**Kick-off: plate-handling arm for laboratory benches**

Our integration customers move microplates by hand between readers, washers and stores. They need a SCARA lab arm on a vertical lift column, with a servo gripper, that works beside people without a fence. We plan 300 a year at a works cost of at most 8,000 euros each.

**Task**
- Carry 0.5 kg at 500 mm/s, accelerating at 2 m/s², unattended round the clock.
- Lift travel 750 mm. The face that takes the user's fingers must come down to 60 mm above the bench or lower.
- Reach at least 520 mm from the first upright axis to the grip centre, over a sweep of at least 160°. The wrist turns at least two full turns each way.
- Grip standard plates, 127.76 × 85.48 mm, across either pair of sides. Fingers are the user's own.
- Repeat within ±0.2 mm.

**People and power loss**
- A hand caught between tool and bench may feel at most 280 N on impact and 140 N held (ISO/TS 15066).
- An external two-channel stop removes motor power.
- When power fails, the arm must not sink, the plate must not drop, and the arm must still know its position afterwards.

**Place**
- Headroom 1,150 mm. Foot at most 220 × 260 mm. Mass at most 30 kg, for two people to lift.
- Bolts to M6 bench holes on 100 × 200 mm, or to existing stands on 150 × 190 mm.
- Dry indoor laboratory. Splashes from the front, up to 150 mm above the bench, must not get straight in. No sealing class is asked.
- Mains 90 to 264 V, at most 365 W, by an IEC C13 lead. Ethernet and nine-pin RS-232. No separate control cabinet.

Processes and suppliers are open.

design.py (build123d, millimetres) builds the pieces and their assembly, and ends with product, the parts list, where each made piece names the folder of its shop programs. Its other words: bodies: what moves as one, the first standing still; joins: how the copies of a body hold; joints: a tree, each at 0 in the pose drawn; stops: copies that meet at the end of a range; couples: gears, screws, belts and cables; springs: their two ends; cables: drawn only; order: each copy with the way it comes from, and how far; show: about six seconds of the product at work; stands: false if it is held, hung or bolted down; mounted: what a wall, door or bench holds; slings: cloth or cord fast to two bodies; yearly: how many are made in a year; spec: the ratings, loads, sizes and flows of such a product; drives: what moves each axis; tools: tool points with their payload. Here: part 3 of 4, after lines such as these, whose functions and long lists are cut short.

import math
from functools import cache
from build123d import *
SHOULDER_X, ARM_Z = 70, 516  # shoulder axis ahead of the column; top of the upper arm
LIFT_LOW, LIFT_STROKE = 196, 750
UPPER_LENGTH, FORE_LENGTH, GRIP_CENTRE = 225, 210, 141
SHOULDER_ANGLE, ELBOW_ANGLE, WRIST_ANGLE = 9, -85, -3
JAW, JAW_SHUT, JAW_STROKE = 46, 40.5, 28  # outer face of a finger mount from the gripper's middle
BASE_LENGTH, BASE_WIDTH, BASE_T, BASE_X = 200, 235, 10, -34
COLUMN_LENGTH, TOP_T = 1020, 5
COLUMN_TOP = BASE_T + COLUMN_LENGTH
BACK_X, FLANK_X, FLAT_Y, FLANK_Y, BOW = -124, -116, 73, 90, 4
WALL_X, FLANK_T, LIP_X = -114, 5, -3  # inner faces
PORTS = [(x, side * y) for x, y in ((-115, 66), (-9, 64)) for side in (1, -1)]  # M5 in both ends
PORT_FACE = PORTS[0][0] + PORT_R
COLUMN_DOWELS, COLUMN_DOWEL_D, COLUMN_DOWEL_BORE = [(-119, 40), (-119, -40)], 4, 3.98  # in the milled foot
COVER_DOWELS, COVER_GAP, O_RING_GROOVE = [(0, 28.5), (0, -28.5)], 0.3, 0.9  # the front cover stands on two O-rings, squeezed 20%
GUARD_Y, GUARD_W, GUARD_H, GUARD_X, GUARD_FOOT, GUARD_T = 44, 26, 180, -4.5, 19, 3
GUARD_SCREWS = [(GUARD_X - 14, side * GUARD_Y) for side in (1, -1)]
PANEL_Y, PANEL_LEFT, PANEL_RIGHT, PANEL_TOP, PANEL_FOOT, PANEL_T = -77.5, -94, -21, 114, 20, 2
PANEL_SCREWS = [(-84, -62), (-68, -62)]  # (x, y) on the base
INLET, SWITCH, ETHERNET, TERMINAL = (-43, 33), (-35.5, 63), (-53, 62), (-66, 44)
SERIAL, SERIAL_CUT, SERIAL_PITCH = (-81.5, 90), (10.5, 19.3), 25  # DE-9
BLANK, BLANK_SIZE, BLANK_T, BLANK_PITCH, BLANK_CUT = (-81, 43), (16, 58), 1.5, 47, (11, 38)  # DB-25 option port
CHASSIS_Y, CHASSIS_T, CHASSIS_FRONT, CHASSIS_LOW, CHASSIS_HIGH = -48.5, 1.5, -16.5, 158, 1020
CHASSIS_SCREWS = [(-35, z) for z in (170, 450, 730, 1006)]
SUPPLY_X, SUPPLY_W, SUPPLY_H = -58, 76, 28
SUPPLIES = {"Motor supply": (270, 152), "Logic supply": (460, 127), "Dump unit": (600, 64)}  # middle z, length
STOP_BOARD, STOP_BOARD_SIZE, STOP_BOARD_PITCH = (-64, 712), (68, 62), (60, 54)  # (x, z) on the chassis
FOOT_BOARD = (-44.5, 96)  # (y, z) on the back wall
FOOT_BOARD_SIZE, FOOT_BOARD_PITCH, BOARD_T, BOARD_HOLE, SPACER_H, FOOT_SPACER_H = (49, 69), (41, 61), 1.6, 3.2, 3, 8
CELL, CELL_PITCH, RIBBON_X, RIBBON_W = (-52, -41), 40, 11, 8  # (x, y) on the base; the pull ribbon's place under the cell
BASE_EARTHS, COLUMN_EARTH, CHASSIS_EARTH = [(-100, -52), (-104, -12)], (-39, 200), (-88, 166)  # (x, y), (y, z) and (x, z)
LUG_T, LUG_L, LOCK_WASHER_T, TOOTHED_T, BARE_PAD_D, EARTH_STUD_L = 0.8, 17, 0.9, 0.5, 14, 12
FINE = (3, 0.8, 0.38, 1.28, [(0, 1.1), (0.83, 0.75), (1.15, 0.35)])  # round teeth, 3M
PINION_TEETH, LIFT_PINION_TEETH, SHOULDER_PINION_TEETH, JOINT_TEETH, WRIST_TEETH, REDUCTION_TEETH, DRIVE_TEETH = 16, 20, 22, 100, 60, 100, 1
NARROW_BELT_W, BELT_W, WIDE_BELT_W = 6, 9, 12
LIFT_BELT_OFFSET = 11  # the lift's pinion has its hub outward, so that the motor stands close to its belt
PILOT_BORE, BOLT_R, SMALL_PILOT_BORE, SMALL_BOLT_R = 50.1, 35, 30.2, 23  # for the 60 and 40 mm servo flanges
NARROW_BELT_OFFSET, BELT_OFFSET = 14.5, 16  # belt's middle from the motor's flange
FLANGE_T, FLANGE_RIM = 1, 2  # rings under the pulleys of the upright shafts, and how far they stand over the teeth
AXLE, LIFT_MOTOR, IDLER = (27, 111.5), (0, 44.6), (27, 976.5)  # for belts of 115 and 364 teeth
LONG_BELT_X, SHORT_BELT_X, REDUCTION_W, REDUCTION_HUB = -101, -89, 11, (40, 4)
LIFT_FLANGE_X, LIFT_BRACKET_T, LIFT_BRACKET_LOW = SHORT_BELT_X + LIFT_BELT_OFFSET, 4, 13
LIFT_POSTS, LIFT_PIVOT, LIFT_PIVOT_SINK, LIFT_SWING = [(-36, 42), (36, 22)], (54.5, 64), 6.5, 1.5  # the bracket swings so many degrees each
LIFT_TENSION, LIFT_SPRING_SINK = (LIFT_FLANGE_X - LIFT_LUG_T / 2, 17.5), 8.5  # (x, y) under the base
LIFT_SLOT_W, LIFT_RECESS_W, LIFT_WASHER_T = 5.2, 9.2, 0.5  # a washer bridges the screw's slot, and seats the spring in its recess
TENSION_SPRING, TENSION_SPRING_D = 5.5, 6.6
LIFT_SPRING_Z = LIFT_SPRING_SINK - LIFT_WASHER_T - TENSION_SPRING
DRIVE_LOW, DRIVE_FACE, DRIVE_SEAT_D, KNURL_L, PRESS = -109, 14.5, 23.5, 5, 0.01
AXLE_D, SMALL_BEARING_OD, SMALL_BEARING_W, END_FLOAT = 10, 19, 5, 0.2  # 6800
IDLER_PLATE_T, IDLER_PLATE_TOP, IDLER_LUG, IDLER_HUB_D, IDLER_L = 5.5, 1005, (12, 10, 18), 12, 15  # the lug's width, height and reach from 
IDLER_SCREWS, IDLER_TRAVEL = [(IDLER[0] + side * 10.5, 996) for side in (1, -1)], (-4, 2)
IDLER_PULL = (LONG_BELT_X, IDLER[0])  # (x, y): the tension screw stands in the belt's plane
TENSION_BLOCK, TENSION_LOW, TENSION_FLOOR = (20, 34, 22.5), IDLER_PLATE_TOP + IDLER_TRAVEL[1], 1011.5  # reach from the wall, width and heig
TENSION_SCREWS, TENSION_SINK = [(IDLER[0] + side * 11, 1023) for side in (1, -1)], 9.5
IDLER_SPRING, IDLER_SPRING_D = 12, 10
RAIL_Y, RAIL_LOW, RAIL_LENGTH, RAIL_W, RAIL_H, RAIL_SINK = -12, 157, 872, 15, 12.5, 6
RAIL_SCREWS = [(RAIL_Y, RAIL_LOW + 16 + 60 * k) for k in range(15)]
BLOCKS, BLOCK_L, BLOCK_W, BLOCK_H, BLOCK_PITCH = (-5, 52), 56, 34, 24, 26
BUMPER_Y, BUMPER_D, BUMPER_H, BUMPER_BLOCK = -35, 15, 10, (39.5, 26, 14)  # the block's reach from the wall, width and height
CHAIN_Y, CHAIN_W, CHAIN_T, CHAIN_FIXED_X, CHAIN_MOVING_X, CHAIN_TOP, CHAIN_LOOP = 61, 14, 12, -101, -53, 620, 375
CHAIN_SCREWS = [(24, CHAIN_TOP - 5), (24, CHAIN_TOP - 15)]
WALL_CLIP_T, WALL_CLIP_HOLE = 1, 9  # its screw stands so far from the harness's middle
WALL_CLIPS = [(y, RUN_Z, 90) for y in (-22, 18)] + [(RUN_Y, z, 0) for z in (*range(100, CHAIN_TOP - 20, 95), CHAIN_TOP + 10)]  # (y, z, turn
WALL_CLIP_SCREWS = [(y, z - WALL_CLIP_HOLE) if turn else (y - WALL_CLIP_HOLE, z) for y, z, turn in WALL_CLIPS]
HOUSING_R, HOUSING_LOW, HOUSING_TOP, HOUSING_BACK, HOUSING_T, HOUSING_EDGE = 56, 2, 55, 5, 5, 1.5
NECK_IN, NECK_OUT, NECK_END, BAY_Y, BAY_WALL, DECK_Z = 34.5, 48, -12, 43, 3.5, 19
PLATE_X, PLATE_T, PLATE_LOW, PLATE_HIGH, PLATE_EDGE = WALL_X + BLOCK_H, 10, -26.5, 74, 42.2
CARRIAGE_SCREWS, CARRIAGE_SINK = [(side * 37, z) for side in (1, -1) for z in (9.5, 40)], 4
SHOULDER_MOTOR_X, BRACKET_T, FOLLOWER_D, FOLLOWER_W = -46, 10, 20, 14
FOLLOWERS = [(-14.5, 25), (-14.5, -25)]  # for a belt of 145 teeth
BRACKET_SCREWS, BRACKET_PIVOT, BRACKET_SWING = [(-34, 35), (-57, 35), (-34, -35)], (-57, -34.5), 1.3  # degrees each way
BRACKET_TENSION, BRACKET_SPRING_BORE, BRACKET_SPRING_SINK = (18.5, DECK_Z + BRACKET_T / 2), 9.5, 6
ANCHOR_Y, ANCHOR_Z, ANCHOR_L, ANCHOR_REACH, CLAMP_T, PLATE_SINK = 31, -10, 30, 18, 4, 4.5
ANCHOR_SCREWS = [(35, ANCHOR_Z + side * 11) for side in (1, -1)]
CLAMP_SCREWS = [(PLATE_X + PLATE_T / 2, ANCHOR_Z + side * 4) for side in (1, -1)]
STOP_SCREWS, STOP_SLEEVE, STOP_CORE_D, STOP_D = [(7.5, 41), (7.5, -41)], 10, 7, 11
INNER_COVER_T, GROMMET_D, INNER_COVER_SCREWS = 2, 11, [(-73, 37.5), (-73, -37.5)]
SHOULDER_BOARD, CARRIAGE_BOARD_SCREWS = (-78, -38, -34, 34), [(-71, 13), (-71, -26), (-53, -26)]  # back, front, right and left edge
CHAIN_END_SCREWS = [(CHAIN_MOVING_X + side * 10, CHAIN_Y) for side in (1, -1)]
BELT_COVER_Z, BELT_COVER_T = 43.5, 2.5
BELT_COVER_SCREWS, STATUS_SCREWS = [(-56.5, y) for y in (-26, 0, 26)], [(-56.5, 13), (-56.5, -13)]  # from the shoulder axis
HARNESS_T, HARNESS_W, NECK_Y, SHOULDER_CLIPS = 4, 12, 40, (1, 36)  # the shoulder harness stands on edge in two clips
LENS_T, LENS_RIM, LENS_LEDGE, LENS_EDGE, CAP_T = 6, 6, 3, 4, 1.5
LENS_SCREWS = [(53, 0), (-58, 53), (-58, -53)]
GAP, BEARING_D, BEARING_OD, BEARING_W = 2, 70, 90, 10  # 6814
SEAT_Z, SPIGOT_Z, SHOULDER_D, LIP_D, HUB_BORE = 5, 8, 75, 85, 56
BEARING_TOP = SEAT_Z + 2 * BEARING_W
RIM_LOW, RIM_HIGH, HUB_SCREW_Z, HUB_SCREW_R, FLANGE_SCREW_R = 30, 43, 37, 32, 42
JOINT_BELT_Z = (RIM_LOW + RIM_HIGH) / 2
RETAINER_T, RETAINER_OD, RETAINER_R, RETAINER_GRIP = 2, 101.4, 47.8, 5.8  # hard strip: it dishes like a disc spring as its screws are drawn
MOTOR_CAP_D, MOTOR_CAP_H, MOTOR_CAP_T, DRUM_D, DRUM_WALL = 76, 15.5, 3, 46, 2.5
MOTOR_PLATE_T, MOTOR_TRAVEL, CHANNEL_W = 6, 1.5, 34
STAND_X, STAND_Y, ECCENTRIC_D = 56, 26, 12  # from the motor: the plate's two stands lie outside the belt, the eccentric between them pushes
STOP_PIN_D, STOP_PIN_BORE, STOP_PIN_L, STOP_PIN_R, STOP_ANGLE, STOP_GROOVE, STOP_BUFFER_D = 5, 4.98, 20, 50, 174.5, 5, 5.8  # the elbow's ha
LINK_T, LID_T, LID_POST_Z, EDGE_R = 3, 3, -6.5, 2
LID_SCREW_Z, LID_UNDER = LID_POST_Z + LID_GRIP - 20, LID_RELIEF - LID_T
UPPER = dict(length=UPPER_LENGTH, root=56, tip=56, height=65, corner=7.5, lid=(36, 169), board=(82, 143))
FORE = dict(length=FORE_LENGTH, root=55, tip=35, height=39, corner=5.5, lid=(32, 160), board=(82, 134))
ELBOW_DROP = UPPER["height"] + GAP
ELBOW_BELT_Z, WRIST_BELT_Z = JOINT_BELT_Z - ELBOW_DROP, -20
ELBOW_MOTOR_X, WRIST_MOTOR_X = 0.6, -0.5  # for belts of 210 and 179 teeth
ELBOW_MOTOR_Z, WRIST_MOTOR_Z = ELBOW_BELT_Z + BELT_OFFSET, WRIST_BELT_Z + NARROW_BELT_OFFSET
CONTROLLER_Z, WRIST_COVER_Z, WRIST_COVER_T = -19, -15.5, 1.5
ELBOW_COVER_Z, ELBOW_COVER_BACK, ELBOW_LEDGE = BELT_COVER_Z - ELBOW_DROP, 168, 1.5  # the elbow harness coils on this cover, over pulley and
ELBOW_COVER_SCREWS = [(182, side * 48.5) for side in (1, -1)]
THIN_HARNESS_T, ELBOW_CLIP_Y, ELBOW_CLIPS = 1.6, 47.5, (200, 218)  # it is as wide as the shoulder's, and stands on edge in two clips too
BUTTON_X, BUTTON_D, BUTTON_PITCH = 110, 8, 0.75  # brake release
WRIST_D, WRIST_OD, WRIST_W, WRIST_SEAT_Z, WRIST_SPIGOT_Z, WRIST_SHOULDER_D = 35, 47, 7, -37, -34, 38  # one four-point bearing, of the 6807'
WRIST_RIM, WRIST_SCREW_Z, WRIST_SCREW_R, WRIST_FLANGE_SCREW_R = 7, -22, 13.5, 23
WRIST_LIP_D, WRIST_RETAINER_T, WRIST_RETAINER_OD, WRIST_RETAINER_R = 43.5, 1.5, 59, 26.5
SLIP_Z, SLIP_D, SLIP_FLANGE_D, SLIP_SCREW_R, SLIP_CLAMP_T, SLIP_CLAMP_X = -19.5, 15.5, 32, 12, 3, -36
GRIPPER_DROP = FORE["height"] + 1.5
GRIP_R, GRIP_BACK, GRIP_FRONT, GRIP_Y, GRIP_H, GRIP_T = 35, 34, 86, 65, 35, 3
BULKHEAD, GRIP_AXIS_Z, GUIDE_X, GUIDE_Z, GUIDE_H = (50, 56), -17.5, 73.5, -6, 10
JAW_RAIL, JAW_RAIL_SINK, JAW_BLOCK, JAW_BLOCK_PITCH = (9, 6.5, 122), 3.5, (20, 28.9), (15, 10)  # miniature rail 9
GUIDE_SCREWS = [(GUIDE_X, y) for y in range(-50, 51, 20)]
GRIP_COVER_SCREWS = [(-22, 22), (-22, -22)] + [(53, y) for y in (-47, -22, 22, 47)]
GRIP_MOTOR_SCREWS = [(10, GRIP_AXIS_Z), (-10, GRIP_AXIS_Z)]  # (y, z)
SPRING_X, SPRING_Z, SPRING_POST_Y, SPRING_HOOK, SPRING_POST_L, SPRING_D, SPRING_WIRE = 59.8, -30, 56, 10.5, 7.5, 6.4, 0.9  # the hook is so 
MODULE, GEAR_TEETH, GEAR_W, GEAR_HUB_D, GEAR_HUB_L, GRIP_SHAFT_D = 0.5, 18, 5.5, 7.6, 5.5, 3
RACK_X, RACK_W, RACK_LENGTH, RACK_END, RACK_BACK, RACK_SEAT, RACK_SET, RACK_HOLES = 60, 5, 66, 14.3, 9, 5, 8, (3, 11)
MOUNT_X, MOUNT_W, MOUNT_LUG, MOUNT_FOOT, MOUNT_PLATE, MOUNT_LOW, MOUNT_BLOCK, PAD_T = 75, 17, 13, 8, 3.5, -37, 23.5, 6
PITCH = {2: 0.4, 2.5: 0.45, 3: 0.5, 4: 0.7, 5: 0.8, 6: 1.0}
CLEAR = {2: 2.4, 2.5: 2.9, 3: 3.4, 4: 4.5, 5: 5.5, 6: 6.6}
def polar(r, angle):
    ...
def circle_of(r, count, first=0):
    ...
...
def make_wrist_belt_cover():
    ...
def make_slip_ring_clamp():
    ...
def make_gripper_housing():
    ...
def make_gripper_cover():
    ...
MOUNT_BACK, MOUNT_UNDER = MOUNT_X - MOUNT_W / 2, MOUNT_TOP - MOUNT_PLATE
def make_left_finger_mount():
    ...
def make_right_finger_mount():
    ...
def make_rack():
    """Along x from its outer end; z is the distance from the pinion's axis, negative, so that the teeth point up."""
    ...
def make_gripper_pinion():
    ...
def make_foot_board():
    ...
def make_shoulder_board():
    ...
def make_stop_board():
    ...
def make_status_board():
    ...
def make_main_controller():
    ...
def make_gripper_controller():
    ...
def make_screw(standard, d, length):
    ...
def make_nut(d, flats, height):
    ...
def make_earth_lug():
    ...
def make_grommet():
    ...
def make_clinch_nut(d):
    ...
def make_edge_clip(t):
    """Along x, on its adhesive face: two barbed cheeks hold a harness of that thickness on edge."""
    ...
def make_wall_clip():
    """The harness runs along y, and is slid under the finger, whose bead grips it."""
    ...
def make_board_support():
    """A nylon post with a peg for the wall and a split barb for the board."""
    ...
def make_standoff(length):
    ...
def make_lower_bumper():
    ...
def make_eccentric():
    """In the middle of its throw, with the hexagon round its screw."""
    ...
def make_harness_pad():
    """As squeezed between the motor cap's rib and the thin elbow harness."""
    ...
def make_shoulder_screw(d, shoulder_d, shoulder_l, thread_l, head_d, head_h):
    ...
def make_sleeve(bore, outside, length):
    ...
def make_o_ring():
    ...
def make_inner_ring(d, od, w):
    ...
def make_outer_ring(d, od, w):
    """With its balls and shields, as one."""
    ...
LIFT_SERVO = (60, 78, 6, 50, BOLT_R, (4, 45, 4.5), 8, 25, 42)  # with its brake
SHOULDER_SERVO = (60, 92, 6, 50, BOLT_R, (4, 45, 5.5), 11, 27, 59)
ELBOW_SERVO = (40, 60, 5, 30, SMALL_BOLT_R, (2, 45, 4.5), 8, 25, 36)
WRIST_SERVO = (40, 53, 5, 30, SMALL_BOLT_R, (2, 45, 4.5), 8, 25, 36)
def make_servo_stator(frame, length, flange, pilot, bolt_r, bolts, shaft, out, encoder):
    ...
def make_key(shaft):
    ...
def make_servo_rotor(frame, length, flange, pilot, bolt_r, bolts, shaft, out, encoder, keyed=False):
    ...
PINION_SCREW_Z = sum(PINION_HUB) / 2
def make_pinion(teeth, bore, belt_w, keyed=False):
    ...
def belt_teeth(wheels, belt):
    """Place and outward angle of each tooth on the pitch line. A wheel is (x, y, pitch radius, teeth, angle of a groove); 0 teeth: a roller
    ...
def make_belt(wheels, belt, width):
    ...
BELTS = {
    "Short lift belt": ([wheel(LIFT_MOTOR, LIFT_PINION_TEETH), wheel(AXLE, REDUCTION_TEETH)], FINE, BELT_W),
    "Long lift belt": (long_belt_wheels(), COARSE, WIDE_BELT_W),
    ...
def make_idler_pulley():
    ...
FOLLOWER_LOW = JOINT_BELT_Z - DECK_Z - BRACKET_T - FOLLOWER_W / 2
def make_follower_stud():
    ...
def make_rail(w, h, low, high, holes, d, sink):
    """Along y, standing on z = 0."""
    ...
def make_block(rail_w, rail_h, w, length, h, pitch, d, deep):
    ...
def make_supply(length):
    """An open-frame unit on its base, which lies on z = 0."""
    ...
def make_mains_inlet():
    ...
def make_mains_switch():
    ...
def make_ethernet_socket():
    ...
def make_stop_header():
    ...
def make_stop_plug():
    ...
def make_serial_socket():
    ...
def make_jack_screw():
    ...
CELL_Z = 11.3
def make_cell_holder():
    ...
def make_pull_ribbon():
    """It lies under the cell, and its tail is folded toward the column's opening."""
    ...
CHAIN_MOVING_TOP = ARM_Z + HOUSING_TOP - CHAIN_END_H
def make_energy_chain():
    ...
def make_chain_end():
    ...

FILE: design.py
def make_brake_button():
    with BuildPart() as button:
        turned([(0, 0), (2.4, 0), (2.4, 0.6), (2.8, 0.6), (2.8, 0), (BUTTON_D / 2, 0), (BUTTON_D / 2, LINK_T), (5.5, LINK_T), (5.5, 13), (0, 13)])
    return button.part


SLIP_TOP, SLIP_LOW = SLIP_Z + 2, -GRIPPER_DROP - GRIP_T


def make_slip_ring_body():
    with BuildPart() as body:
        turned([(0, SLIP_LOW), (SLIP_D / 2, SLIP_LOW), (SLIP_D / 2, SLIP_Z), (SLIP_FLANGE_D / 2, SLIP_Z), (SLIP_FLANGE_D / 2, SLIP_TOP), (3.05, SLIP_TOP), (3.05, SLIP_LOW + 2), (0, SLIP_LOW + 2)])
        drill(SLIP_SCREWS, CLEAR[3], SLIP_Z, SLIP_TOP)
    return body.part


def make_slip_ring_stub():
    with BuildPart() as stub:
        boss([(0, 0)], 6, SLIP_LOW + 2.05, -8)
        for side in (1, -1):
            pocket(window((0, side * 4.53), (8, 4)), WRIST_COVER_Z + WRIST_COVER_T - 0.5, -8)
    return stub.part


GRIP_SERVO, GRIP_SHAFT, GRIP_FLAT = (28, 52), 13.5, 1.2


def make_gripper_stator():
    frame, length = GRIP_SERVO
    with BuildPart() as case:
        pad(window((0, 0), (frame, frame), 4), -length, 0)
        boss([(0, 0)], 10, 0, 1.5)
        drill([(0, 0)], GRIP_SHAFT_D + 0.1, 4 - length, 1.5)
        drill([(0, 0)], 13, 11.5 - length, -6.5)
        drill([(y, 0) for y, _ in GRIP_MOTOR_SCREWS], 2.5, -5.5, 0)
    return case.part


def make_gripper_rotor():
    with BuildPart() as rotor:
        boss([(0, 0)], GRIP_SHAFT_D, 4.2 - GRIP_SERVO[1], GRIP_SHAFT)
        pocket(panel(GRIP_FLAT, GRIP_SHAFT_D, -2, 2), 3, GRIP_SHAFT)
        boss([(0, 0)], 12, 12 - GRIP_SERVO[1], -7)
    return rotor.part


SPRING_SPAN = SPRING_POST_Y + JAW - SPRING_HOOK


def make_gripper_spring():
    """Along y between its two reduced eyes, each on a sleeved screw."""
    eyes, bore = [(0, 0), (SPRING_SPAN, 0)], 3.05
    with BuildPart() as spring:
        boss([(0, 0)], SPRING_D, 2.2 - SPRING_SPAN, -2.2, Plane.XZ)
        drill([(0, 0)], SPRING_D - 2 * SPRING_WIRE, 3.2 - SPRING_SPAN, -3.2, Plane.XZ)
        boss(eyes, bore + 2 * SPRING_WIRE, -SPRING_WIRE / 2, SPRING_WIRE / 2, Plane.YZ)
        drill(eyes, bore, -SPRING_WIRE / 2, SPRING_WIRE / 2, Plane.YZ)
    return spring.part


# ================================================================ Frames of the links
OVER = Rot(180, 0, 0)
CARRIAGE = Pos(0, 0, ARM_Z)
SHOULDER = CARRIAGE * Pos(SHOULDER_X, 0, 0)
ARM = SHOULDER * Rot(0, 0, SHOULDER_ANGLE)
ELBOW = ARM * Pos(UPPER_LENGTH, 0, -ELBOW_DROP)
FOREARM = ELBOW * Rot(0, 0, ELBOW_ANGLE)
WRIST = FOREARM * Pos(FORE_LENGTH, 0, 0)
HUB = WRIST * Rot(0, 0, WRIST_ANGLE)
GRIPPER = HUB * Pos(0, 0, -GRIPPER_DROP)
WORLD, AHEAD, FLANK = Location(), Plane.YZ.location, Plane.XZ.location  # z of AHEAD is +x, z of FLANK is -y
PLATE = CARRIAGE * AHEAD


def places(frame, points, z, turn=WORLD):
    return [frame * Pos(*p, z) * turn for p in points]


def on_panel(centre, out=0):
    return FLANK * Pos(*centre, out - PANEL_Y)


LIFT_FLANGE = AHEAD * Pos(*LIFT_MOTOR, LIFT_FLANGE_X) * OVER
LIFT_PINION = LIFT_FLANGE * Pos(0, 0, LIFT_BELT_OFFSET + BELT_OFFSET) * OVER
SHOULDER_FLANGE = CARRIAGE * Pos(SHOULDER_MOTOR_X, 0, DECK_Z)
ELBOW_PLATE, WRIST_PLATE = ARM * Pos(ELBOW_MOTOR_X, 0, ELBOW_MOTOR_Z), FOREARM * Pos(WRIST_MOTOR_X, 0, WRIST_MOTOR_Z)
ELBOW_FLANGE, WRIST_FLANGE = (plate * OVER * Rot(0, 0, 45) for plate in (ELBOW_PLATE, WRIST_PLATE))
GRIP_FLANGE = GRIPPER * AHEAD * Pos(0, GRIP_AXIS_Z, BULKHEAD[0])
GRIP_PINION = GRIP_FLANGE * Pos(0, 0, RACK_X - BULKHEAD[0] - GEAR_W / 2)
STOP_BOARD_AT = FLANK * Pos(*STOP_BOARD, CHASSIS_T - CHASSIS_Y + SPACER_H)
# Earth points: each is bare metal, with a toothed washer under its lugs and a spring washer over them. Frame, and the angles of its lugs.
COLUMN_BOND = AHEAD * Pos(*COLUMN_EARTH, WALL_X)  # this screw goes through the chassis's rear flange and bonds both; a driver reaches it through the front slot
EARTHS = {"inlet": (Pos(*BASE_EARTHS[0], BASE_T), [0]), "base": (Pos(*BASE_EARTHS[1], BASE_T), [-45]), "column": (COLUMN_BOND * Pos(0, 0, CHASSIS_T), [-90]),
          "chassis": (FLANK * Pos(*CHASSIS_EARTH, CHASSIS_T - CHASSIS_Y), [0, 135])}
LUGS = {name: [at * Pos(0, 0, TOOTHED_T + k * LUG_T) * Rot(0, 0, angle) for k, angle in enumerate(angles)] for name, (at, angles) in EARTHS.items()}
OVER_LUGS = {name: at * Pos(0, 0, TOOTHED_T + len(angles) * LUG_T + LOCK_WASHER_T) for name, (at, angles) in EARTHS.items()}
LEFT_JAW, RIGHT_JAW = GRIPPER * Pos(0, JAW, 0), GRIPPER * Pos(0, -JAW, 0)
LOWER_RACK = GRIPPER * Pos(RACK_X, RACK_SET - JAW, GRIP_AXIS_Z) * Rot(0, 0, 90)
UPPER_RACK = GRIPPER * Pos(RACK_X, JAW - RACK_SET, GRIP_AXIS_Z) * Rot(0, 0, -90) * OVER
GUIDE = GRIPPER * Pos(GUIDE_X, 0, GUIDE_Z) * OVER
SPRING_EYE = RIGHT_JAW * Pos(SPRING_X, SPRING_HOOK, SPRING_Z)
FIXED_POST, MOVING_POST = GRIPPER * AHEAD * Pos(SPRING_POST_Y, SPRING_Z, BULKHEAD[1]), RIGHT_JAW * AHEAD * Pos(SPRING_HOOK, SPRING_Z, MOUNT_BACK) * OVER
FOOT_BOARD_AT = AHEAD * Pos(*FOOT_BOARD, WALL_X + FOOT_SPACER_H)
INNER_COVER_TOP, BELT_COVER_TOP, WRIST_COVER_TOP = HOUSING_TOP + INNER_COVER_T, BELT_COVER_Z + BELT_COVER_T, WRIST_COVER_Z + WRIST_COVER_T
BRACKET_TOP, CLAMP_Y = DECK_Z + BRACKET_T, PLATE_EDGE
SPACERS = {
    "Stop board spacer": places(STOP_BOARD_AT, grid(*STOP_BOARD_PITCH), -SPACER_H),
    "Carriage board spacer": places(CARRIAGE, CARRIAGE_BOARD_SCREWS, INNER_COVER_TOP),
    "Status board spacer": places(SHOULDER, STATUS_SCREWS, BELT_COVER_TOP),
    "Forearm board spacer": places(FOREARM, posts_of(FORE, "board"), WRIST_COVER_TOP),
}
ELBOW_COVER_TOP = ELBOW_COVER_Z + BELT_COVER_T
ON_BOARD = SPACER_H + BOARD_T
CAP, BUTTON, SUNK, GRUB = "ISO4762", "ISO7380", "ISO10642", "ISO4026"


def set_screw(flange, shaft):
    return [flange * Pos(shaft / 2 + 3.5, 0, PINION_SCREW_Z) * Rot(0, 90, 0)]


# name: body, standard, thread, length, places. The earth screws are set dry; those of lens, slip ring and cell holder have a nylon patch, and no liquid goes near these plastics.
# All other screws are set with medium threadlocker.
SCREWS = {
    "Base screw": ("frame", CAP, 5, 16, places(WORLD, PORTS, 5.5, OVER)),
    "Top screw": ("frame", SUNK, 5, 16, places(WORLD, PORTS, COLUMN_TOP + TOP_T)),
    "Guard screw": ("frame", BUTTON, 3, 8, places(WORLD, GUARD_SCREWS, BASE_T + GUARD_T)),
    "Panel screw": ("frame", BUTTON, 3, 8, places(WORLD, PANEL_SCREWS, BASE_T + PANEL_T)),
    "Blank screw": ("frame", BUTTON, 3, 6, [on_panel(p, BLANK_T) for p in ends_of(BLANK, BLANK_PITCH)]),
    "Cell holder screw": ("frame", BUTTON, 3, 8, places(WORLD, CELL_SCREWS, BASE_T + 2)),
    "Chassis screw": ("frame", BUTTON, 3, 8, places(AHEAD, CHASSIS_SCREWS, WALL_X + CHASSIS_T)),
    "Earth screw": ("frame", BUTTON, 4, 8, [OVER_LUGS["inlet"], OVER_LUGS["base"]]),
    "Column earth screw": ("frame", BUTTON, 4, 10, [OVER_LUGS["column"]]),
    "Stop board screw": ("frame", CAP, 3, 8, places(STOP_BOARD_AT, grid(*STOP_BOARD_PITCH), BOARD_T)),
    "Supply screw": ("frame", BUTTON, 3, 6, places(FLANK, [p for name in SUPPLIES for p in supply_screws(name)], -CHASSIS_Y, OVER)),
    "Foot board screw": ("frame", CAP, 3, 16, places(AHEAD, FOOT_BOARD_SCREWS, WALL_X + FOOT_SPACER_H + BOARD_T)),
    "Rail screw": ("frame", CAP, 4, 12, places(AHEAD, RAIL_SCREWS, WALL_X + RAIL_H - RAIL_SINK)),
    "Bumper screw": ("frame", CAP, 5, 45, places(AHEAD, BUMPER_SCREWS, WALL_X + BUMPER_BLOCK[0])),
    "Axle screw": ("frame", CAP, 6, 12, places(AHEAD, [AXLE], BACK_X + 6, OVER)),
    "Axle end screw": ("frame", BUTTON, 4, 8, places(AHEAD, [AXLE], WALL_X + AXLE_LENGTH + 1)),
    "Lift motor screw": ("frame", CAP, 4, 10, places(LIFT_FLANGE, circle_of(BOLT_R, 4, 45), -6, OVER)),
    "Lift bracket screw": ("frame", CAP, 4, 10, places(AHEAD, LIFT_POSTS, LIFT_FLANGE_X)),
    "Lift pivot screw": ("frame", CAP, 5, 45, places(AHEAD, [LIFT_PIVOT], BACK_X + LIFT_PIVOT_SINK - 1, OVER)),
    "Lift tension screw": ("frame", BUTTON, 4, 16, places(WORLD, [LIFT_TENSION], LIFT_SPRING_Z, OVER)),
    "Idler screw": ("frame", SUNK, 6, 16, places(AHEAD, [IDLER], WALL_X, OVER)),
    "Idler plate screw": ("frame", CAP, 4, 10, places(AHEAD, IDLER_SCREWS, WALL_X + IDLER_PLATE_T)),
    "Tension block screw": ("frame", CAP, 4, 16, places(AHEAD, TENSION_SCREWS, WALL_X + TENSION_BLOCK[0] - TENSION_SINK)),
    "Idler tension screw": ("frame", CAP, 5, 30, places(WORLD, [IDLER_PULL], TENSION_FLOOR + IDLER_SPRING + 1)),

    "Wall clip screw": ("frame", BUTTON, 3, 6, places(AHEAD, WALL_CLIP_SCREWS, WALL_X + WALL_CLIP_T)),
    "Chain bracket screw": ("frame", BUTTON, 3, 8, places(AHEAD, CHAIN_SCREWS, WALL_X + 1.5)),
    "Lift pinion screw": ("lift rotor", GRUB, 3, 4, set_screw(LIFT_PINION, LIFT_SERVO[6])),
    "Block screw": ("carriage", CAP, 4, 10, places(PLATE, BLOCK_SCREWS, CARRIAGE_REAR - PLATE_SINK)),
    "Carriage screw": ("carriage", CAP, 4, 16, places(PLATE, CARRIAGE_SCREWS, PLATE_X + CARRIAGE_SINK, OVER)),
    "Anchor screw": ("carriage", CAP, 4, 16, places(PLATE, ANCHOR_SCREWS, CARRIAGE_REAR - PLATE_SINK)),
    "Belt clamp screw": ("carriage", CAP, 4, 12, places(CARRIAGE * FLANK, CLAMP_SCREWS, -CLAMP_Y - CLAMP_T, OVER)),
    "Shoulder motor screw": ("carriage", CAP, 5, 12, places(SHOULDER_FLANGE, circle_of(BOLT_R, 4, 45), -6, OVER)),
    "Shoulder bracket screw": ("carriage", CAP, 3, 16, places(CARRIAGE, BRACKET_SCREWS, BRACKET_TOP)),
    "Shoulder tension screw": ("carriage", BUTTON, 4, 20, places(PLATE, [BRACKET_TENSION], PLATE_X + BRACKET_SPRING_SINK - TENSION_SPRING, OVER)),
    "Shoulder retainer screw": ("carriage", BUTTON, 2.5, 8, places(SHOULDER, circle_of(RETAINER_R, 6, 30), BEARING_TOP + RETAINER_T)),
    "Stop screw": ("carriage", CAP, 5, 20, places(CARRIAGE, STOP_SCREWS, HOUSING_LOW - STOP_SLEEVE, OVER)),
    "Inner cover screw": ("carriage", BUTTON, 3, 8, places(CARRIAGE, INNER_COVER_SCREWS, INNER_COVER_TOP)),
    "Chain end screw": ("carriage", BUTTON, 3, 8, places(CARRIAGE, CHAIN_END_SCREWS, INNER_COVER_TOP)),
    "Carriage board screw": ("carriage", CAP, 3, 10, places(CARRIAGE, CARRIAGE_BOARD_SCREWS, INNER_COVER_TOP + ON_BOARD)),
    "Belt cover screw": ("carriage", SUNK, 3, 10, places(SHOULDER, BELT_COVER_SCREWS, BELT_COVER_TOP)),
    "Status board screw": ("carriage", BUTTON, 3, 12, places(SHOULDER, STATUS_SCREWS, BELT_COVER_TOP + ON_BOARD)),
    "Lens screw": ("carriage", CAP, 2, 8, places(SHOULDER, LENS_SCREWS, HOUSING_TOP + LENS_T / 2)),
    "Shoulder pinion screw": ("shoulder rotor", GRUB, 3, 4, set_screw(SHOULDER_FLANGE, SHOULDER_SERVO[6])),
    "Shoulder flange screw": ("upper arm", BUTTON, 2.5, 5, places(ARM, FLANGE_SCREWS, RIM_LOW - FLANGE_T, OVER)),
    "Shoulder hub screw": ("upper arm", CAP, 3, 35, places(ARM, HUB_SCREWS, HUB_SCREW_Z)),
    "Shoulder cap screw": ("upper arm", SUNK, 3, 10, places(ARM, CAP_SCREWS, RIM_HIGH + MOTOR_CAP_T)),
    "Elbow motor screw": ("upper arm", CAP, 4, 10, places(ELBOW_PLATE, circle_of(SMALL_BOLT_R, 2, 90), ELBOW_SERVO[2])),
    "Elbow plate screw": ("upper arm", BUTTON, 4, 12, places(ELBOW_PLATE, MOTOR_PLATE_SCREWS, 0)),
    "Elbow eccentric screw": ("upper arm", BUTTON, 4, 12, places(ELBOW_PLATE, [(STAND_X, 0)], 0)),
    "Elbow retainer screw": ("upper arm", BUTTON, 2.5, 8, places(ELBOW, circle_of(RETAINER_R, 6, 30), BEARING_TOP + RETAINER_T)),
    "Elbow cover screw": ("upper arm", SUNK, 3, 10, places(ARM, ELBOW_COVER_SCREWS, ELBOW_COVER_TOP)),
    "Controller screw": ("upper arm", CAP, 3, 8, places(ARM, posts_of(UPPER, "board"), CONTROLLER_Z + BOARD_T)),
    "Upper lid screw": ("upper arm", CAP, 3, 20, places(ARM, posts_of(UPPER, "lid"), LID_SCREW_Z, OVER)),
    "Elbow pinion screw": ("elbow rotor", GRUB, 3, 4, set_screw(ELBOW_FLANGE, ELBOW_SERVO[6])),
    "Elbow flange screw": ("forearm", BUTTON, 2.5, 5, places(FOREARM, FLANGE_SCREWS, RIM_LOW - FLANGE_T, OVER)),
    "Elbow hub screw": ("forearm", CAP, 3, 35, places(FOREARM, HUB_SCREWS, HUB_SCREW_Z)),
    "Elbow cap screw": ("forearm", SUNK, 3, 10, places(FOREARM, CAP_SCREWS, RIM_HIGH + MOTOR_CAP_T)),
    "Wrist motor screw": ("forearm", CAP, 4, 10, places(WRIST_PLATE, circle_of(SMALL_BOLT_R, 2, 90), WRIST_SERVO[2])),
    "Wrist plate screw": ("forearm", BUTTON, 4, 12, places(WRIST_PLATE, MOTOR_PLATE_SCREWS, 0)),
    "Wrist eccentric screw": ("forearm", BUTTON, 4, 12, places(WRIST_PLATE, [(STAND_X, 0)], 0)),
    "Wrist retainer screw": ("forearm", BUTTON, 2.5, 6, places(WRIST, circle_of(WRIST_RETAINER_R, 6, 30), WRIST_BEARING_TOP + WRIST_RETAINER_T)),
    "Forearm board screw": ("forearm", CAP, 3, 12, places(FOREARM, posts_of(FORE, "board"), WRIST_COVER_TOP + ON_BOARD)),
    "Slip clamp screw": ("forearm", CAP, 2.5, 6, places(WRIST, [(SLIP_CLAMP_X, 0)], WRIST_COVER_TOP + SLIP_CLAMP_T)),
    "Forearm lid screw": ("forearm", CAP, 3, 20, places(FOREARM, posts_of(FORE, "lid"), LID_SCREW_Z, OVER)),
    "Wrist pinion screw": ("wrist rotor", GRUB, 3, 4, set_screw(WRIST_FLANGE, WRIST_SERVO[6])),
    "Wrist flange screw": ("gripper", BUTTON, 2.5, 5, places(HUB, WRIST_FLANGE_SCREWS, WRIST_RIM_LOW - FLANGE_T, OVER)),
    "Wrist hub screw": ("gripper", CAP, 2, 16, places(HUB, WRIST_SCREWS, WRIST_SCREW_Z)),
    "Slip ring screw": ("gripper", BUTTON, 3, 6, places(HUB, SLIP_SCREWS, SLIP_TOP)),
    "Gripper motor screw": ("gripper", CAP, 2.5, 10, places(GRIPPER * AHEAD, GRIP_MOTOR_SCREWS, BULKHEAD[1])),
    "Guide screw": ("gripper", CAP, 3, 6, places(GRIPPER, GUIDE_SCREWS, GUIDE_Z - JAW_RAIL[1] + JAW_RAIL_SINK, OVER)),
    "Spring post": ("gripper", CAP, 2, 12, [FIXED_POST * Pos(0, 0, SPRING_POST_L)]),
    "Gripper cover screw": ("gripper", SUNK, 2, 6, places(GRIPPER, GRIP_COVER_SCREWS, -GRIP_H, OVER)),
    "Gripper pinion screw": ("gripper rotor", GRUB, 2, 3, [GRIP_PINION * Pos(GRIP_FLAT + 3, 0, -GEAR_HUB_L / 2) * Rot(0, 90, 0)]),
    "Left mount screw": ("left jaw", CAP, 3, 6, places(LEFT_JAW, grid(*JAW_BLOCK_PITCH, (GUIDE_X, -MOUNT_BLOCK)), MOUNT_UNDER, OVER)),
    "Left rack screw": ("left jaw", CAP, 2, 10, places(UPPER_RACK, [(x, 0) for x in RACK_HOLES], PAD_T - RACK_SEAT)),
    "Right mount screw": ("right jaw", CAP, 3, 6, places(RIGHT_JAW, grid(*JAW_BLOCK_PITCH, (GUIDE_X, MOUNT_BLOCK)), MOUNT_UNDER, OVER)),
    "Right rack screw": ("right jaw", CAP, 2, 10, places(LOWER_RACK, [(x, 0) for x in RACK_HOLES], PAD_T - RACK_SEAT)),
    "Spring screw": ("right jaw", CAP, 2, 12, [MOVING_POST * Pos(0, 0, SPRING_POST_L)]),
}


def screws(name):
    _, standard, d, length, where = SCREWS[name]
    return [at * make_screw(standard, d, length) for at in where]


def spacers(name):
    return [at * make_sleeve(3.2, 6, SPACER_H) for at in SPACERS[name]]


if __name__ == "__main__":
    guard, joint_pulley, retainer, motor_cap, motor_plate, rack = make_splash_guard(), make_joint_pulley(), make_bearing_retainer(), make_motor_cap(), make_motor_plate(), make_rack()
    joint_inner, joint_outer = (ring(BEARING_D, BEARING_OD, BEARING_W) for ring in (make_inner_ring, make_outer_ring))
    joint_flange, eccentric, shoulder_clip, support, standoff = make_joint_flange(), make_eccentric(), make_edge_clip(HARNESS_T), make_board_support(), make_standoff(LIFT_BRACKET_X - WALL_X)
    harness_clip, wall_clip = make_edge_clip(THIN_HARNESS_T), make_wall_clip()
    lift_inner, lift_outer = (ring(AXLE_D, SMALL_BEARING_OD, SMALL_BEARING_W) for ring in (make_inner_ring, make_outer_ring))
    joint_seats = [frame * Pos(0, 0, SEAT_Z + k * BEARING_W) for frame in (SHOULDER, ELBOW) for k in (0, 1)]
    lift_seats = [AHEAD * Pos(*AXLE, x) for x in (DRIVE_LOW, DRIVE_LOW + DRIVE_LENGTH - SMALL_BEARING_W)]
    o_ring, stud, jack, lug, clinch_nut = make_o_ring(), make_follower_stud(), make_jack_screw(), make_earth_lug(), make_clinch_nut(3)
    lift_block, jaw_block = make_block(RAIL_W, RAIL_H, BLOCK_W, BLOCK_L, BLOCK_H, (BLOCK_PITCH, BLOCK_PITCH), 4, 6), make_block(*JAW_RAIL[:2], *JAW_BLOCK, GUIDE_H, JAW_BLOCK_PITCH, 3, 3)
    assembly = Compound(children=[
        WORLD * make_base_plate(),  # Base plate-1
        WORLD * make_column(),  # Column-1
        Pos(0, 0, COLUMN_TOP) * make_top_plate(),  # Top plate-1
        Pos(0, 0, BASE_T + COVER_GAP) * make_front_cover(),  # Front cover-1
        *[Pos(*p, z) * make_sleeve(0, 3.01, 12) for z in (BASE_T - 4, COLUMN_TOP - 9) for p in COVER_DOWELS],  # Cover dowel
        *[Pos(*p, BASE_T - 4) * make_sleeve(0, COLUMN_DOWEL_D + PRESS, 12) for p in COLUMN_DOWELS],  # Column dowel
        *[Pos(*p, BASE_T + (COVER_GAP - O_RING_GROOVE) / 2) * o_ring for p in COVER_DOWELS],  # Cover O-ring
        *[Pos(GUARD_X, y, BASE_T) * guard for _, y in GUARD_SCREWS],  # Splash guard
        WORLD * make_connector_panel(),  # Connector panel-1
        on_panel(BLANK) * make_port_blank(),  # Port blank-1
        *[on_panel(p, -PANEL_T) * OVER * clinch_nut for p in ends_of(BLANK, BLANK_PITCH)],  # Panel nut
        on_panel(INLET) * make_mains_inlet(),  # Mains inlet-1
        on_panel(SWITCH) * make_mains_switch(),  # Mains switch-1
        on_panel(ETHERNET) * make_ethernet_socket(),  # Ethernet socket-1
        on_panel(TERMINAL) * make_stop_header(),  # Stop header-1
        on_panel(TERMINAL) * make_stop_plug(),  # Stop plug-1
        on_panel(SERIAL) * make_serial_socket(),  # Serial socket-1
        *[on_panel(p) * jack for p in ends_of(SERIAL, SERIAL_PITCH)],  # Jack screw
        Pos(*CELL, BASE_T) * make_cell_holder(),  # Cell holder-1
        Pos(*CELL, BASE_T) * make_pull_ribbon(),  # Pull ribbon-1
        Pos(CELL[0] - 25.25, CELL[1], BASE_T + CELL_Z) * Rot(0, 90, 0) * make_sleeve(0, 14.5, 50.5),  # Encoder cell-1
        WORLD * make_chassis(),  # Chassis-1
        EARTHS["chassis"][0] * Pos(0, 0, -CHASSIS_T) * make_sleeve(0, 4, EARTH_STUD_L),  # Earth stud-1
        *[at * make_sleeve(4.3, 8, TOOTHED_T) for at, _ in EARTHS.values()],  # Toothed washer
        *[at * lug for stack in LUGS.values() for at in stack],  # Earth lug
        *[at * Pos(0, 0, -LOCK_WASHER_T) * make_sleeve(4.1, 7.6, LOCK_WASHER_T) for at in OVER_LUGS.values()],  # Lock washer
        OVER_LUGS["chassis"] * make_nut(4, 7, 3.2),  # Earth nut-1
        FLANK * Pos(SUPPLY_X, SUPPLIES["Motor supply"][0], CHASSIS_T - CHASSIS_Y) * make_supply(SUPPLIES["Motor supply"][1]),  # Motor supply-1
        FLANK * Pos(SUPPLY_X, SUPPLIES["Logic supply"][0], CHASSIS_T - CHASSIS_Y) * make_supply(SUPPLIES["Logic supply"][1]),  # Logic supply-1
        FLANK * Pos(SUPPLY_X, SUPPLIES["Dump unit"][0], CHASSIS_T - CHASSIS_Y) * make_supply(SUPPLIES["Dump unit"][1]),  # Dump unit-1
        STOP_BOARD_AT * make_stop_board(),  # Stop board-1
        *[at * clinch_nut for at in places(FLANK, STOP_BOARD_SCREWS, -CHASSIS_Y, OVER)],  # Chassis nut
        FOOT_BOARD_AT * make_foot_board(),  # Foot board-1
        *[AHEAD * Pos(*p, WALL_X) * make_sleeve(3.2, 6, FOOT_SPACER_H) for p in FOOT_BOARD_SCREWS],  # Foot board post
        *[AHEAD * Pos(*p, PORT_FACE) * support for p in FOOT_BOARD_PEGS],  # Board support
        AHEAD * Pos(RAIL_Y, 0, WALL_X) * make_rail(RAIL_W, RAIL_H, RAIL_LOW, RAIL_LOW + RAIL_LENGTH, [z for _, z in RAIL_SCREWS], 4, RAIL_SINK),  # Lift rail-1
        WORLD * make_bumper_block(),  # Bumper block-1
        Pos(PLATE_X + PLATE_T / 2, BUMPER_Y, BUMPER_TOP - BUMPER_H) * make_lower_bumper(),  # Lower bumper-1
        Pos(PLATE_X + PLATE_T / 2, BUMPER_Y, LIFT_LOW + LIFT_STROKE + PLATE_HIGH) * make_sleeve(0, BUMPER_D, COLUMN_TOP - LIFT_LOW - LIFT_STROKE - PLATE_HIGH),  # Upper bumper-1
        AHEAD * Pos(*AXLE, WALL_X) * make_lift_axle(),  # Lift axle-1
        AHEAD * Pos(*AXLE, WALL_X + AXLE_LENGTH) * make_sleeve(4.3, 12, 1),  # Axle washer-1
        *[at * lift_inner for at in lift_seats],  # Lift bearing inner ring
        *[at * lift_outer for at in lift_seats],  # Lift bearing outer ring
        AHEAD * Pos(*AXLE, DRIVE_LOW) * make_drive_pulley(),  # Drive pulley-1
        AHEAD * Pos(*AXLE, DRIVE_LOW + DRIVE_FACE) * make_reduction_pulley(),  # Reduction pulley-1
        AHEAD * Pos(0, 0, LIFT_BRACKET_X) * make_lift_motor_bracket(),  # Lift motor bracket-1
        *[AHEAD * Pos(*p, WALL_X) * standoff for p in LIFT_POSTS],  # Lift post
        AHEAD * Pos(*LIFT_PIVOT, WALL_X) * make_sleeve(5.2, 8, LIFT_BRACKET_X - WALL_X),  # Lift pivot sleeve-1
        AHEAD * Pos(*LIFT_PIVOT, BACK_X + LIFT_PIVOT_SINK - 1) * make_sleeve(5.3, 10, 1),  # Lift pivot washer-1
        LIFT_FLANGE * make_servo_stator(*LIFT_SERVO),  # Lift stator-1
        LIFT_FLANGE * make_servo_rotor(*LIFT_SERVO, keyed=True),  # Lift rotor-1
        LIFT_FLANGE * make_key(LIFT_SERVO[6]),  # Lift key-1
        LIFT_PINION * make_pinion(LIFT_PINION_TEETH, LIFT_SERVO[6], BELT_W, keyed=True),  # Lift pinion-1
        Pos(*LIFT_TENSION, LIFT_SPRING_Z) * make_sleeve(4.4, TENSION_SPRING_D, TENSION_SPRING),  # Tension spring-1
        Pos(*LIFT_TENSION, LIFT_SPRING_Z + TENSION_SPRING) * make_sleeve(4.3, 8, LIFT_WASHER_T),  # Lift spring washer-1
        AHEAD * Pos(0, 0, SHORT_BELT_X) * make_belt(*BELTS["Short lift belt"]),  # Short lift belt-1
        AHEAD * Pos(0, 0, LONG_BELT_X) * make_belt(*BELTS["Long lift belt"]),  # Long lift belt-1
        AHEAD * Pos(0, 0, WALL_X) * make_idler_plate(),  # Idler plate-1
        AHEAD * Pos(*IDLER, WALL_X + IDLER_PLATE_T) * make_sleeve(6, IDLER_HUB_D, IDLER_L),  # Idler hub-1
        AHEAD * Pos(*IDLER, WALL_X + IDLER_PLATE_T) * make_idler_pulley(),  # Idler pulley-1

        WORLD * make_tension_block(),  # Tension block-1
        Pos(*IDLER_PULL, TENSION_FLOOR) * make_sleeve(5.6, IDLER_SPRING_D, IDLER_SPRING),  # Idler spring-1
        Pos(*IDLER_PULL, TENSION_FLOOR + IDLER_SPRING) * make_sleeve(5.3, 10, 1),  # Idler spring washer-1
        *[AHEAD * Pos(y, z, WALL_X) * Rot(0, 0, turn) * wall_clip for y, z, turn in WALL_CLIPS],  # Wall clip
        WORLD * make_energy_chain(),  # Energy chain-1
        Pos(0, 0, CHAIN_MOVING_TOP) * make_chain_end(),  # Chain end-1
        *[PLATE * Pos(RAIL_Y, z, WALL_X) * lift_block for z in BLOCKS],  # Lift block
        PLATE * Pos(0, 0, PLATE_X) * make_carriage_plate(),  # Carriage plate-1
        PLATE * Pos(0, 0, PLATE_X) * make_belt_anchor(),  # Belt anchor-1
        CARRIAGE * FLANK * Pos(0, 0, -CLAMP_Y - CLAMP_T) * make_belt_clamp(),  # Belt clamp-1
        CARRIAGE * make_carriage(),  # Carriage-1
        *[CARRIAGE * Pos(*p, HOUSING_LOW - STOP_SLEEVE) * make_sleeve(5.2, STOP_CORE_D, STOP_SLEEVE) for p in STOP_SCREWS],  # Stop sleeve
        *[CARRIAGE * Pos(*p, HOUSING_LOW - STOP_SLEEVE + 0.3) * make_sleeve(0.97 * STOP_CORE_D, STOP_D, STOP_SLEEVE - 0.6) for p in STOP_SCREWS],  # Shoulder buffer
        CARRIAGE * Pos(0, 0, DECK_Z) * make_shoulder_motor_bracket(),  # Shoulder motor bracket-1
        CARRIAGE * Pos(*BRACKET_PIVOT, BRACKET_TOP) * make_shoulder_screw(4, 5, BRACKET_T, 8, 9, 4),  # Bracket pivot-1
        PLATE * Pos(*BRACKET_TENSION, PLATE_X + BRACKET_SPRING_SINK - TENSION_SPRING) * make_sleeve(4.4, TENSION_SPRING_D, TENSION_SPRING),  # Tension spring-2
        SHOULDER_FLANGE * make_servo_stator(*SHOULDER_SERVO),  # Shoulder stator-1
        SHOULDER_FLANGE * make_servo_rotor(*SHOULDER_SERVO, keyed=True),  # Shoulder rotor-1
        SHOULDER_FLANGE * make_key(SHOULDER_SERVO[6]),  # Shoulder key-1
        SHOULDER_FLANGE * make_pinion(SHOULDER_PINION_TEETH, SHOULDER_SERVO[6], WIDE_BELT_W, keyed=True),  # Shoulder pinion-1
        *[CARRIAGE * Pos(*p, BRACKET_TOP) * stud for p in FOLLOWERS],  # Follower stud
        *[CARRIAGE * Pos(*p, BRACKET_TOP + FOLLOWER_LOW) * make_sleeve(8.1, FOLLOWER_D, FOLLOWER_W) for p in FOLLOWERS],  # Follower roller
        CARRIAGE * Pos(0, 0, JOINT_BELT_Z) * make_belt(*BELTS["Shoulder belt"]),  # Shoulder belt-1
        CARRIAGE * Pos(0, 0, HOUSING_TOP) * make_inner_cover(),  # Inner cover-1
        *[at * clinch_nut for at in places(CARRIAGE, CARRIAGE_BOARD_SCREWS, HOUSING_TOP, OVER)],  # Cover nut
        CARRIAGE * Pos(CHAIN_MOVING_X, CHAIN_Y, HOUSING_TOP) * make_grommet(),  # Cable grommet-1
        CARRIAGE * Pos(0, 0, INNER_COVER_TOP + SPACER_H) * make_shoulder_board(),  # Shoulder board-1
        SHOULDER * Pos(0, 0, BELT_COVER_Z) * make_shoulder_belt_cover(),  # Shoulder belt cover-1
        SHOULDER * Pos(0, 0, BELT_COVER_TOP + SPACER_H) * make_status_board(),  # Status board-1
        SHOULDER * Pos(0, 0, HOUSING_TOP) * make_status_lens(),  # Status lens-1
        SHOULDER * Pos(0, 0, HOUSING_TOP + LENS_T - CAP_T) * make_shoulder_cap(),  # Shoulder cap-1
        *[at * joint_inner for at in joint_seats],  # Joint bearing inner ring
        *[at * joint_outer for at in joint_seats],  # Joint bearing outer ring
        *[frame * Pos(0, 0, BEARING_TOP) * retainer for frame in (SHOULDER, ELBOW)],  # Bearing retainer
        *[link * joint_pulley for link in (ARM, FOREARM)],  # Joint pulley
        *[link * Pos(0, 0, RIM_LOW - FLANGE_T) * joint_flange for link in (ARM, FOREARM)],  # Joint flange
        *[link * Pos(0, 0, RIM_HIGH) * motor_cap for link in (ARM, FOREARM)],  # Motor cap
        FOREARM * Pos(0, 0, RIM_HIGH) * make_harness_pad(),  # Harness pad-1
        *[CARRIAGE * Pos(x, NECK_Y, BELT_COVER_TOP) * shoulder_clip for x in SHOULDER_CLIPS],  # Shoulder clip
        ARM * Pos(0, 0, ELBOW_COVER_Z) * make_elbow_belt_cover(),  # Elbow belt cover-1
        *[ARM * Pos(x, ELBOW_CLIP_Y, ELBOW_COVER_TOP) * harness_clip for x in ELBOW_CLIPS],  # Harness clip
        *[plate * Pos(0, 0, -MOTOR_PLATE_T) * motor_plate for plate in (ELBOW_PLATE, WRIST_PLATE)],  # Motor plate
        *[plate * Pos(STAND_X, 0, -MOTOR_PLATE_T) * eccentric for plate in (ELBOW_PLATE, WRIST_PLATE)],  # Eccentric
        ARM * make_upper_arm(),  # Upper arm-1
        ARM * make_upper_arm_lid(),  # Upper arm lid-1
        *[ARM * Pos(UPPER_LENGTH, 0, STOP_GROOVE - UPPER["height"]) * Pos(*polar(STOP_PIN_R, side * STOP_ANGLE)) * OVER * make_sleeve(0, STOP_BUFFER_D, STOP_GROOVE) for side in (1, -1)],  # Elbow buffer
        ARM * Pos(BUTTON_X, 0, -UPPER["height"]) * make_brake_button(),  # Brake button-1
        ELBOW_FLANGE * make_servo_stator(*ELBOW_SERVO),  # Elbow stator-1
        ELBOW_FLANGE * make_servo_rotor(*ELBOW_SERVO),  # Elbow rotor-1
        ELBOW_FLANGE * make_pinion(PINION_TEETH, ELBOW_SERVO[6], BELT_W),  # Elbow pinion-1
        ARM * Pos(0, 0, ELBOW_BELT_Z) * make_belt(*BELTS["Elbow belt"]),  # Elbow belt-1
        ARM * Pos(0, 0, CONTROLLER_Z) * make_main_controller(),  # Main controller-1
        FOREARM * make_forearm(),  # Forearm-1
        FOREARM * Pos(-STOP_PIN_R, 0, STOP_PIN_Z) * make_sleeve(0, STOP_PIN_D + PRESS, STOP_PIN_L),  # Elbow stop pin-1
        FOREARM * make_forearm_lid(),  # Forearm lid-1
        WRIST_FLANGE * make_servo_stator(*WRIST_SERVO),  # Wrist stator-1
        WRIST_FLANGE * make_servo_rotor(*WRIST_SERVO),  # Wrist rotor-1
        WRIST_FLANGE * make_pinion(PINION_TEETH, WRIST_SERVO[6], NARROW_BELT_W),  # Wrist pinion-1
        FOREARM * Pos(0, 0, WRIST_BELT_Z) * make_belt(*BELTS["Wrist belt"]),  # Wrist belt-1
        FOREARM * Pos(0, 0, WRIST_COVER_Z) * make_wrist_belt_cover(),  # Wrist belt cover-1
        WRIST * Pos(SLIP_CLAMP_X, 0, WRIST_COVER_Z) * OVER * make_clinch_nut(2.5),  # Slip clamp nut-1
        FOREARM * Pos(0, 0, WRIST_COVER_TOP + SPACER_H) * make_gripper_controller(),  # Gripper controller-1
        WRIST * Pos(0, 0, WRIST_COVER_TOP) * make_slip_ring_clamp(),  # Slip ring clamp-1
        WRIST * make_slip_ring_stub(),  # Slip ring stub-1
        WRIST * Pos(0, 0, WRIST_SEAT_Z) * make_inner_ring(WRIST_D, WRIST_OD, WRIST_W),  # Wrist bearing inner ring-1
        WRIST * Pos(0, 0, WRIST_SEAT_Z) * make_outer_ring(WRIST_D, WRIST_OD, WRIST_W),  # Wrist bearing outer ring-1
        WRIST * Pos(0, 0, WRIST_BEARING_TOP) * make_wrist_retainer(),  # Wrist retainer-1
        HUB * make_wrist_pulley(),  # Wrist pulley-1
        HUB * Pos(0, 0, WRIST_RIM_LOW - FLANGE_T) * make_wrist_flange(),  # Wrist flange-1
        HUB * make_slip_ring_body(),  # Slip ring body-1
        GRIPPER * make_gripper_housing(),  # Gripper housing-1
        GRIPPER * make_gripper_cover(),  # Gripper cover-1
        GRIP_FLANGE * make_gripper_stator(),  # Gripper stator-1
        GRIP_FLANGE * make_gripper_rotor(),  # Gripper rotor-1
        GRIP_PINION * make_gripper_pinion(),  # Gripper pinion-1
        GUIDE * make_rail(*JAW_RAIL[:2], -JAW_RAIL[2] / 2, JAW_RAIL[2] / 2, [y for _, y in GUIDE_SCREWS], 3, JAW_RAIL_SINK),  # Jaw rail-1
        *[GUIDE * Pos(0, side * (MOUNT_BLOCK - JAW), 0) * jaw_block for side in (1, -1)],  # Jaw block
        LEFT_JAW * make_left_finger_mount(),  # Left finger mount-1
        RIGHT_JAW * make_right_finger_mount(),  # Right finger mount-1
        *[at * rack for at in (UPPER_RACK, LOWER_RACK)],  # Rack
        SPRING_EYE * make_gripper_spring(),  # Gripper spring-1
        *[at * make_sleeve(2.1, 3, SPRING_POST_L) for at in (FIXED_POST, MOVING_POST)],  # Spring post sleeve
        *spacers("Stop board spacer"),  # Stop board spacer
        *spacers("Carriage board spacer"),  # Carriage board spacer
        *spacers("Status board spacer"),  # Status board spacer
        *spacers("Forearm board spacer"),  # Forearm board spacer
        *screws("Base screw"),  # Base screw
        *screws("Top screw"),  # Top screw
        *screws("Guard screw"),  # Guard screw
        *screws("Panel screw"),  # Panel screw
        *screws("Blank screw"),  # Blank screw
        *screws("Cell holder screw"),  # Cell holder screw
        *screws("Chassis screw"),  # Chassis screw
        *screws("Earth screw"),  # Earth screw
        *screws("Column earth screw"),  # Column earth screw
        *screws("Stop board screw"),  # Stop board screw
        *screws("Supply screw"),  # Supply screw
        *screws("Foot board screw"),  # Foot board screw
        *screws("Rail screw"),  # Rail screw
        *screws("Bumper screw"),  # Bumper screw
        *screws("Axle screw"),  # Axle screw
        *screws("Axle end screw"),  # Axle end screw
        *screws("Lift motor screw"),  # Lift motor screw
        *screws("Lift bracket screw"),  # Lift bracket screw
        *screws("Lift pivot screw"),  # Lift pivot screw
        *screws("Lift tension screw"),  # Lift tension screw
        *screws("Idler screw"),  # Idler screw
        *screws("Idler plate screw"),  # Idler plate screw
        *screws("Tension block screw"),  # Tension block screw
        *screws("Idler tension screw"),  # Idler tension screw
        *screws("Wall clip screw"),  # Wall clip screw
        *screws("Chain bracket screw"),  # Chain bracket screw
        *screws("Lift pinion screw"),  # Lift pinion screw
        *screws("Block screw"),  # Block screw
        *screws("Carriage screw"),  # Carriage screw
        *screws("Anchor screw"),  # Anchor screw
        *screws("Belt clamp screw"),  # Belt clamp screw
        *screws("Shoulder motor screw"),  # Shoulder motor screw
        *screws("Shoulder bracket screw"),  # Shoulder bracket screw
        *screws("Shoulder tension screw"),  # Shoulder tension screw
        *screws("Shoulder retainer screw"),  # Shoulder retainer screw
        *screws("Stop screw"),  # Stop screw
        *screws("Inner cover screw"),  # Inner cover screw
        *screws("Chain end screw"),  # Chain end screw
        *screws("Carriage board screw"),  # Carriage board screw
        *screws("Belt cover screw"),  # Belt cover screw
        *screws("Status board screw"),  # Status board screw
        *screws("Lens screw"),  # Lens screw
        *screws("Shoulder pinion screw"),  # Shoulder pinion screw
        *screws("Shoulder flange screw"),  # Shoulder flange screw
        *screws("Shoulder hub screw"),  # Shoulder hub screw
        *screws("Shoulder cap screw"),  # Shoulder cap screw
        *screws("Elbow motor screw"),  # Elbow motor screw
        *screws("Elbow plate screw"),  # Elbow plate screw
        *screws("Elbow eccentric screw"),  # Elbow eccentric screw
        *screws("Elbow retainer screw"),  # Elbow retainer screw
        *screws("Elbow cover screw"),  # Elbow cover screw
        *screws("Controller screw"),  # Controller screw
        *screws("Upper lid screw"),  # Upper lid screw
        *screws("Elbow pinion screw"),  # Elbow pinion screw
        *screws("Elbow flange screw"),  # Elbow flange screw
        *screws("Elbow hub screw"),  # Elbow hub screw
        *screws("Elbow cap screw"),  # Elbow cap screw
        *screws("Wrist motor screw"),  # Wrist motor screw
        *screws("Wrist plate screw"),  # Wrist plate screw
        *screws("Wrist eccentric screw"),  # Wrist eccentric screw
        *screws("Wrist retainer screw"),  # Wrist retainer screw
        *screws("Forearm board screw"),  # Forearm board screw
        *screws("Slip clamp screw"),  # Slip clamp screw
        *screws("Forearm lid screw"),  # Forearm lid screw
        *screws("Wrist pinion screw"),  # Wrist pinion screw
        *screws("Wrist flange screw"),  # Wrist flange screw
        *screws("Wrist hub screw"),  # Wrist hub screw
        *screws("Slip ring screw"),  # Slip ring screw
        *screws("Gripper motor screw"),  # Gripper motor screw
        *screws("Guide screw"),  # Guide screw
        *screws("Spring post"),  # Spring post
        *screws("Gripper cover screw"),  # Gripper cover screw
        *screws("Gripper pinion screw"),  # Gripper pinion screw
        *screws("Left mount screw"),  # Left mount screw
        *screws("Left rack screw"),  # Left rack screw
        *screws("Right mount screw"),  # Right mount screw
        *screws("Right rack screw"),  # Right rack screw
        *screws("Spring screw"),  # Spring screw
    ])


# ================================================================ Product
def copies(name, *numbers):
    count = len(SCREWS[name][4]) if name in SCREWS else len(SPACERS.get(name, [0]))
    return [f"{name}-{k}" for k in numbers or range(1, count + 1)]


def each(*names):
    return [copy for name in names for copy in ([name] if name[-1].isdigit() else copies(name))]


def point(frame, x=0, y=0, z=0):
    return [round(v, 3) for v in (frame * Pos(x, y, z)).position]


def way(frame, x=0, y=0, z=1):
    return [round(a - b, 6) for a, b in zip((frame * Pos(x, y, z)).position, frame.position)]


def made(name, material, finish, **more):
    return {name: {"folder": name.lower().replace(" ", "_"), "material": material, "finish": finish, **more}}


def bought(what, material, finish, grams, threads=(), **more):
    return {"bought": what, "material": material, "finish": finish, "grams": grams, **({"threads": list(threads)} if threads else {}), **more}


def thread(d, start, end, male=False):
    return {"male": male, "d": d, "pitch": PITCH[d], "from": list(start), "to": list(end)}


def servo(name, what, grams, threads=()):
    return {f"{name} stator": bought(what, "aluminium", "black paint", round(0.78 * grams), threads), f"{name} rotor": bought(what, "steel", "steel", round(0.22 * grams))}


def bearing(name, what, grams):
    return {f"{name} inner ring": bought(what, "bearing steel", "ground steel", 0.35 * grams), f"{name} outer ring": bought(what, "bearing steel", "ground steel", 0.65 * grams)}


def belt_entry(name):
    wheels, belt, width = BELTS[name]
    teeth = len(belt_teeth(wheels, belt))
    return bought(f"timing belt {'3M' if belt == FINE else 'AT5'}, {belt[0]} mm pitch, {width} wide, {teeth * belt[0]} long, {teeth} teeth", "rubber", "black rubber", round(teeth * belt[0] ** 2 * width * 0.00075, 1), flexible=True)


ALLOY, EXTRUDED, SHEET, STAINLESS, ACETAL = "aluminium 6061-T6", "aluminium 6063-T6", "aluminium 5052-H32", "stainless steel 304", "acetal (POM)"
WHITE, BLACK, BARE = "#eef0f8 paint", "black paint", "aluminium"
IDLER_UNIT, FOLLOWER_UNIT = "toothed idler pulley AT5, 18 teeth, flanged, with ball bearings on a sleeve tapped M6", "cam follower 20 x 14, stud M6"
CHAIN_UNIT = "snap-open energy chain 12 x 14, bend radius 24, with end brackets"
SLIP_UNIT, JAW_GUIDE = "capsule slip ring, 18 wires, 2 A", "profile rail and carriages miniature 9, 122 long, 1.86 kN, 7.4 N m in pitch and yaw"

PIECES = {
    **made("Base plate", ALLOY, WHITE), **made("Column", EXTRUDED, WHITE, inside=BLACK), **made("Top plate", ALLOY, WHITE), **made("Front cover", EXTRUDED, WHITE),
    **made("Splash guard", "structural steel S355", BLACK), **made("Connector panel", STAINLESS, "stainless steel"), **made("Port blank", STAINLESS, "stainless steel"), **made("Chassis", SHEET, BLACK),
    **made("Lift axle", "stainless steel 303", "stainless steel"), **made("Drive pulley", "aluminium 7075-T6", BARE), **made("Reduction pulley", ALLOY, BARE),
    **made("Lift motor bracket", "steel C45", "blackened steel"), **made("Idler plate", "steel C45", "blackened steel"), **made("Carriage plate", ALLOY, BARE), **made("Belt anchor", ALLOY, BARE), **made("Belt clamp", SHEET, BARE),
    **made("Carriage", ALLOY, WHITE), **made("Shoulder motor bracket", ALLOY, BARE), **made("Inner cover", SHEET, BLACK), **made("Shoulder belt cover", SHEET, BARE),
    **made("Status lens", "PC", "#4a4a55 plastic"), **made("Shoulder cap", SHEET, WHITE),
    **made("Bearing retainer", "stainless spring steel 301", "stainless steel"), **made("Joint pulley", ALLOY, BARE), **made("Motor cap", ALLOY, BARE), **made("Motor plate", ALLOY, BARE),
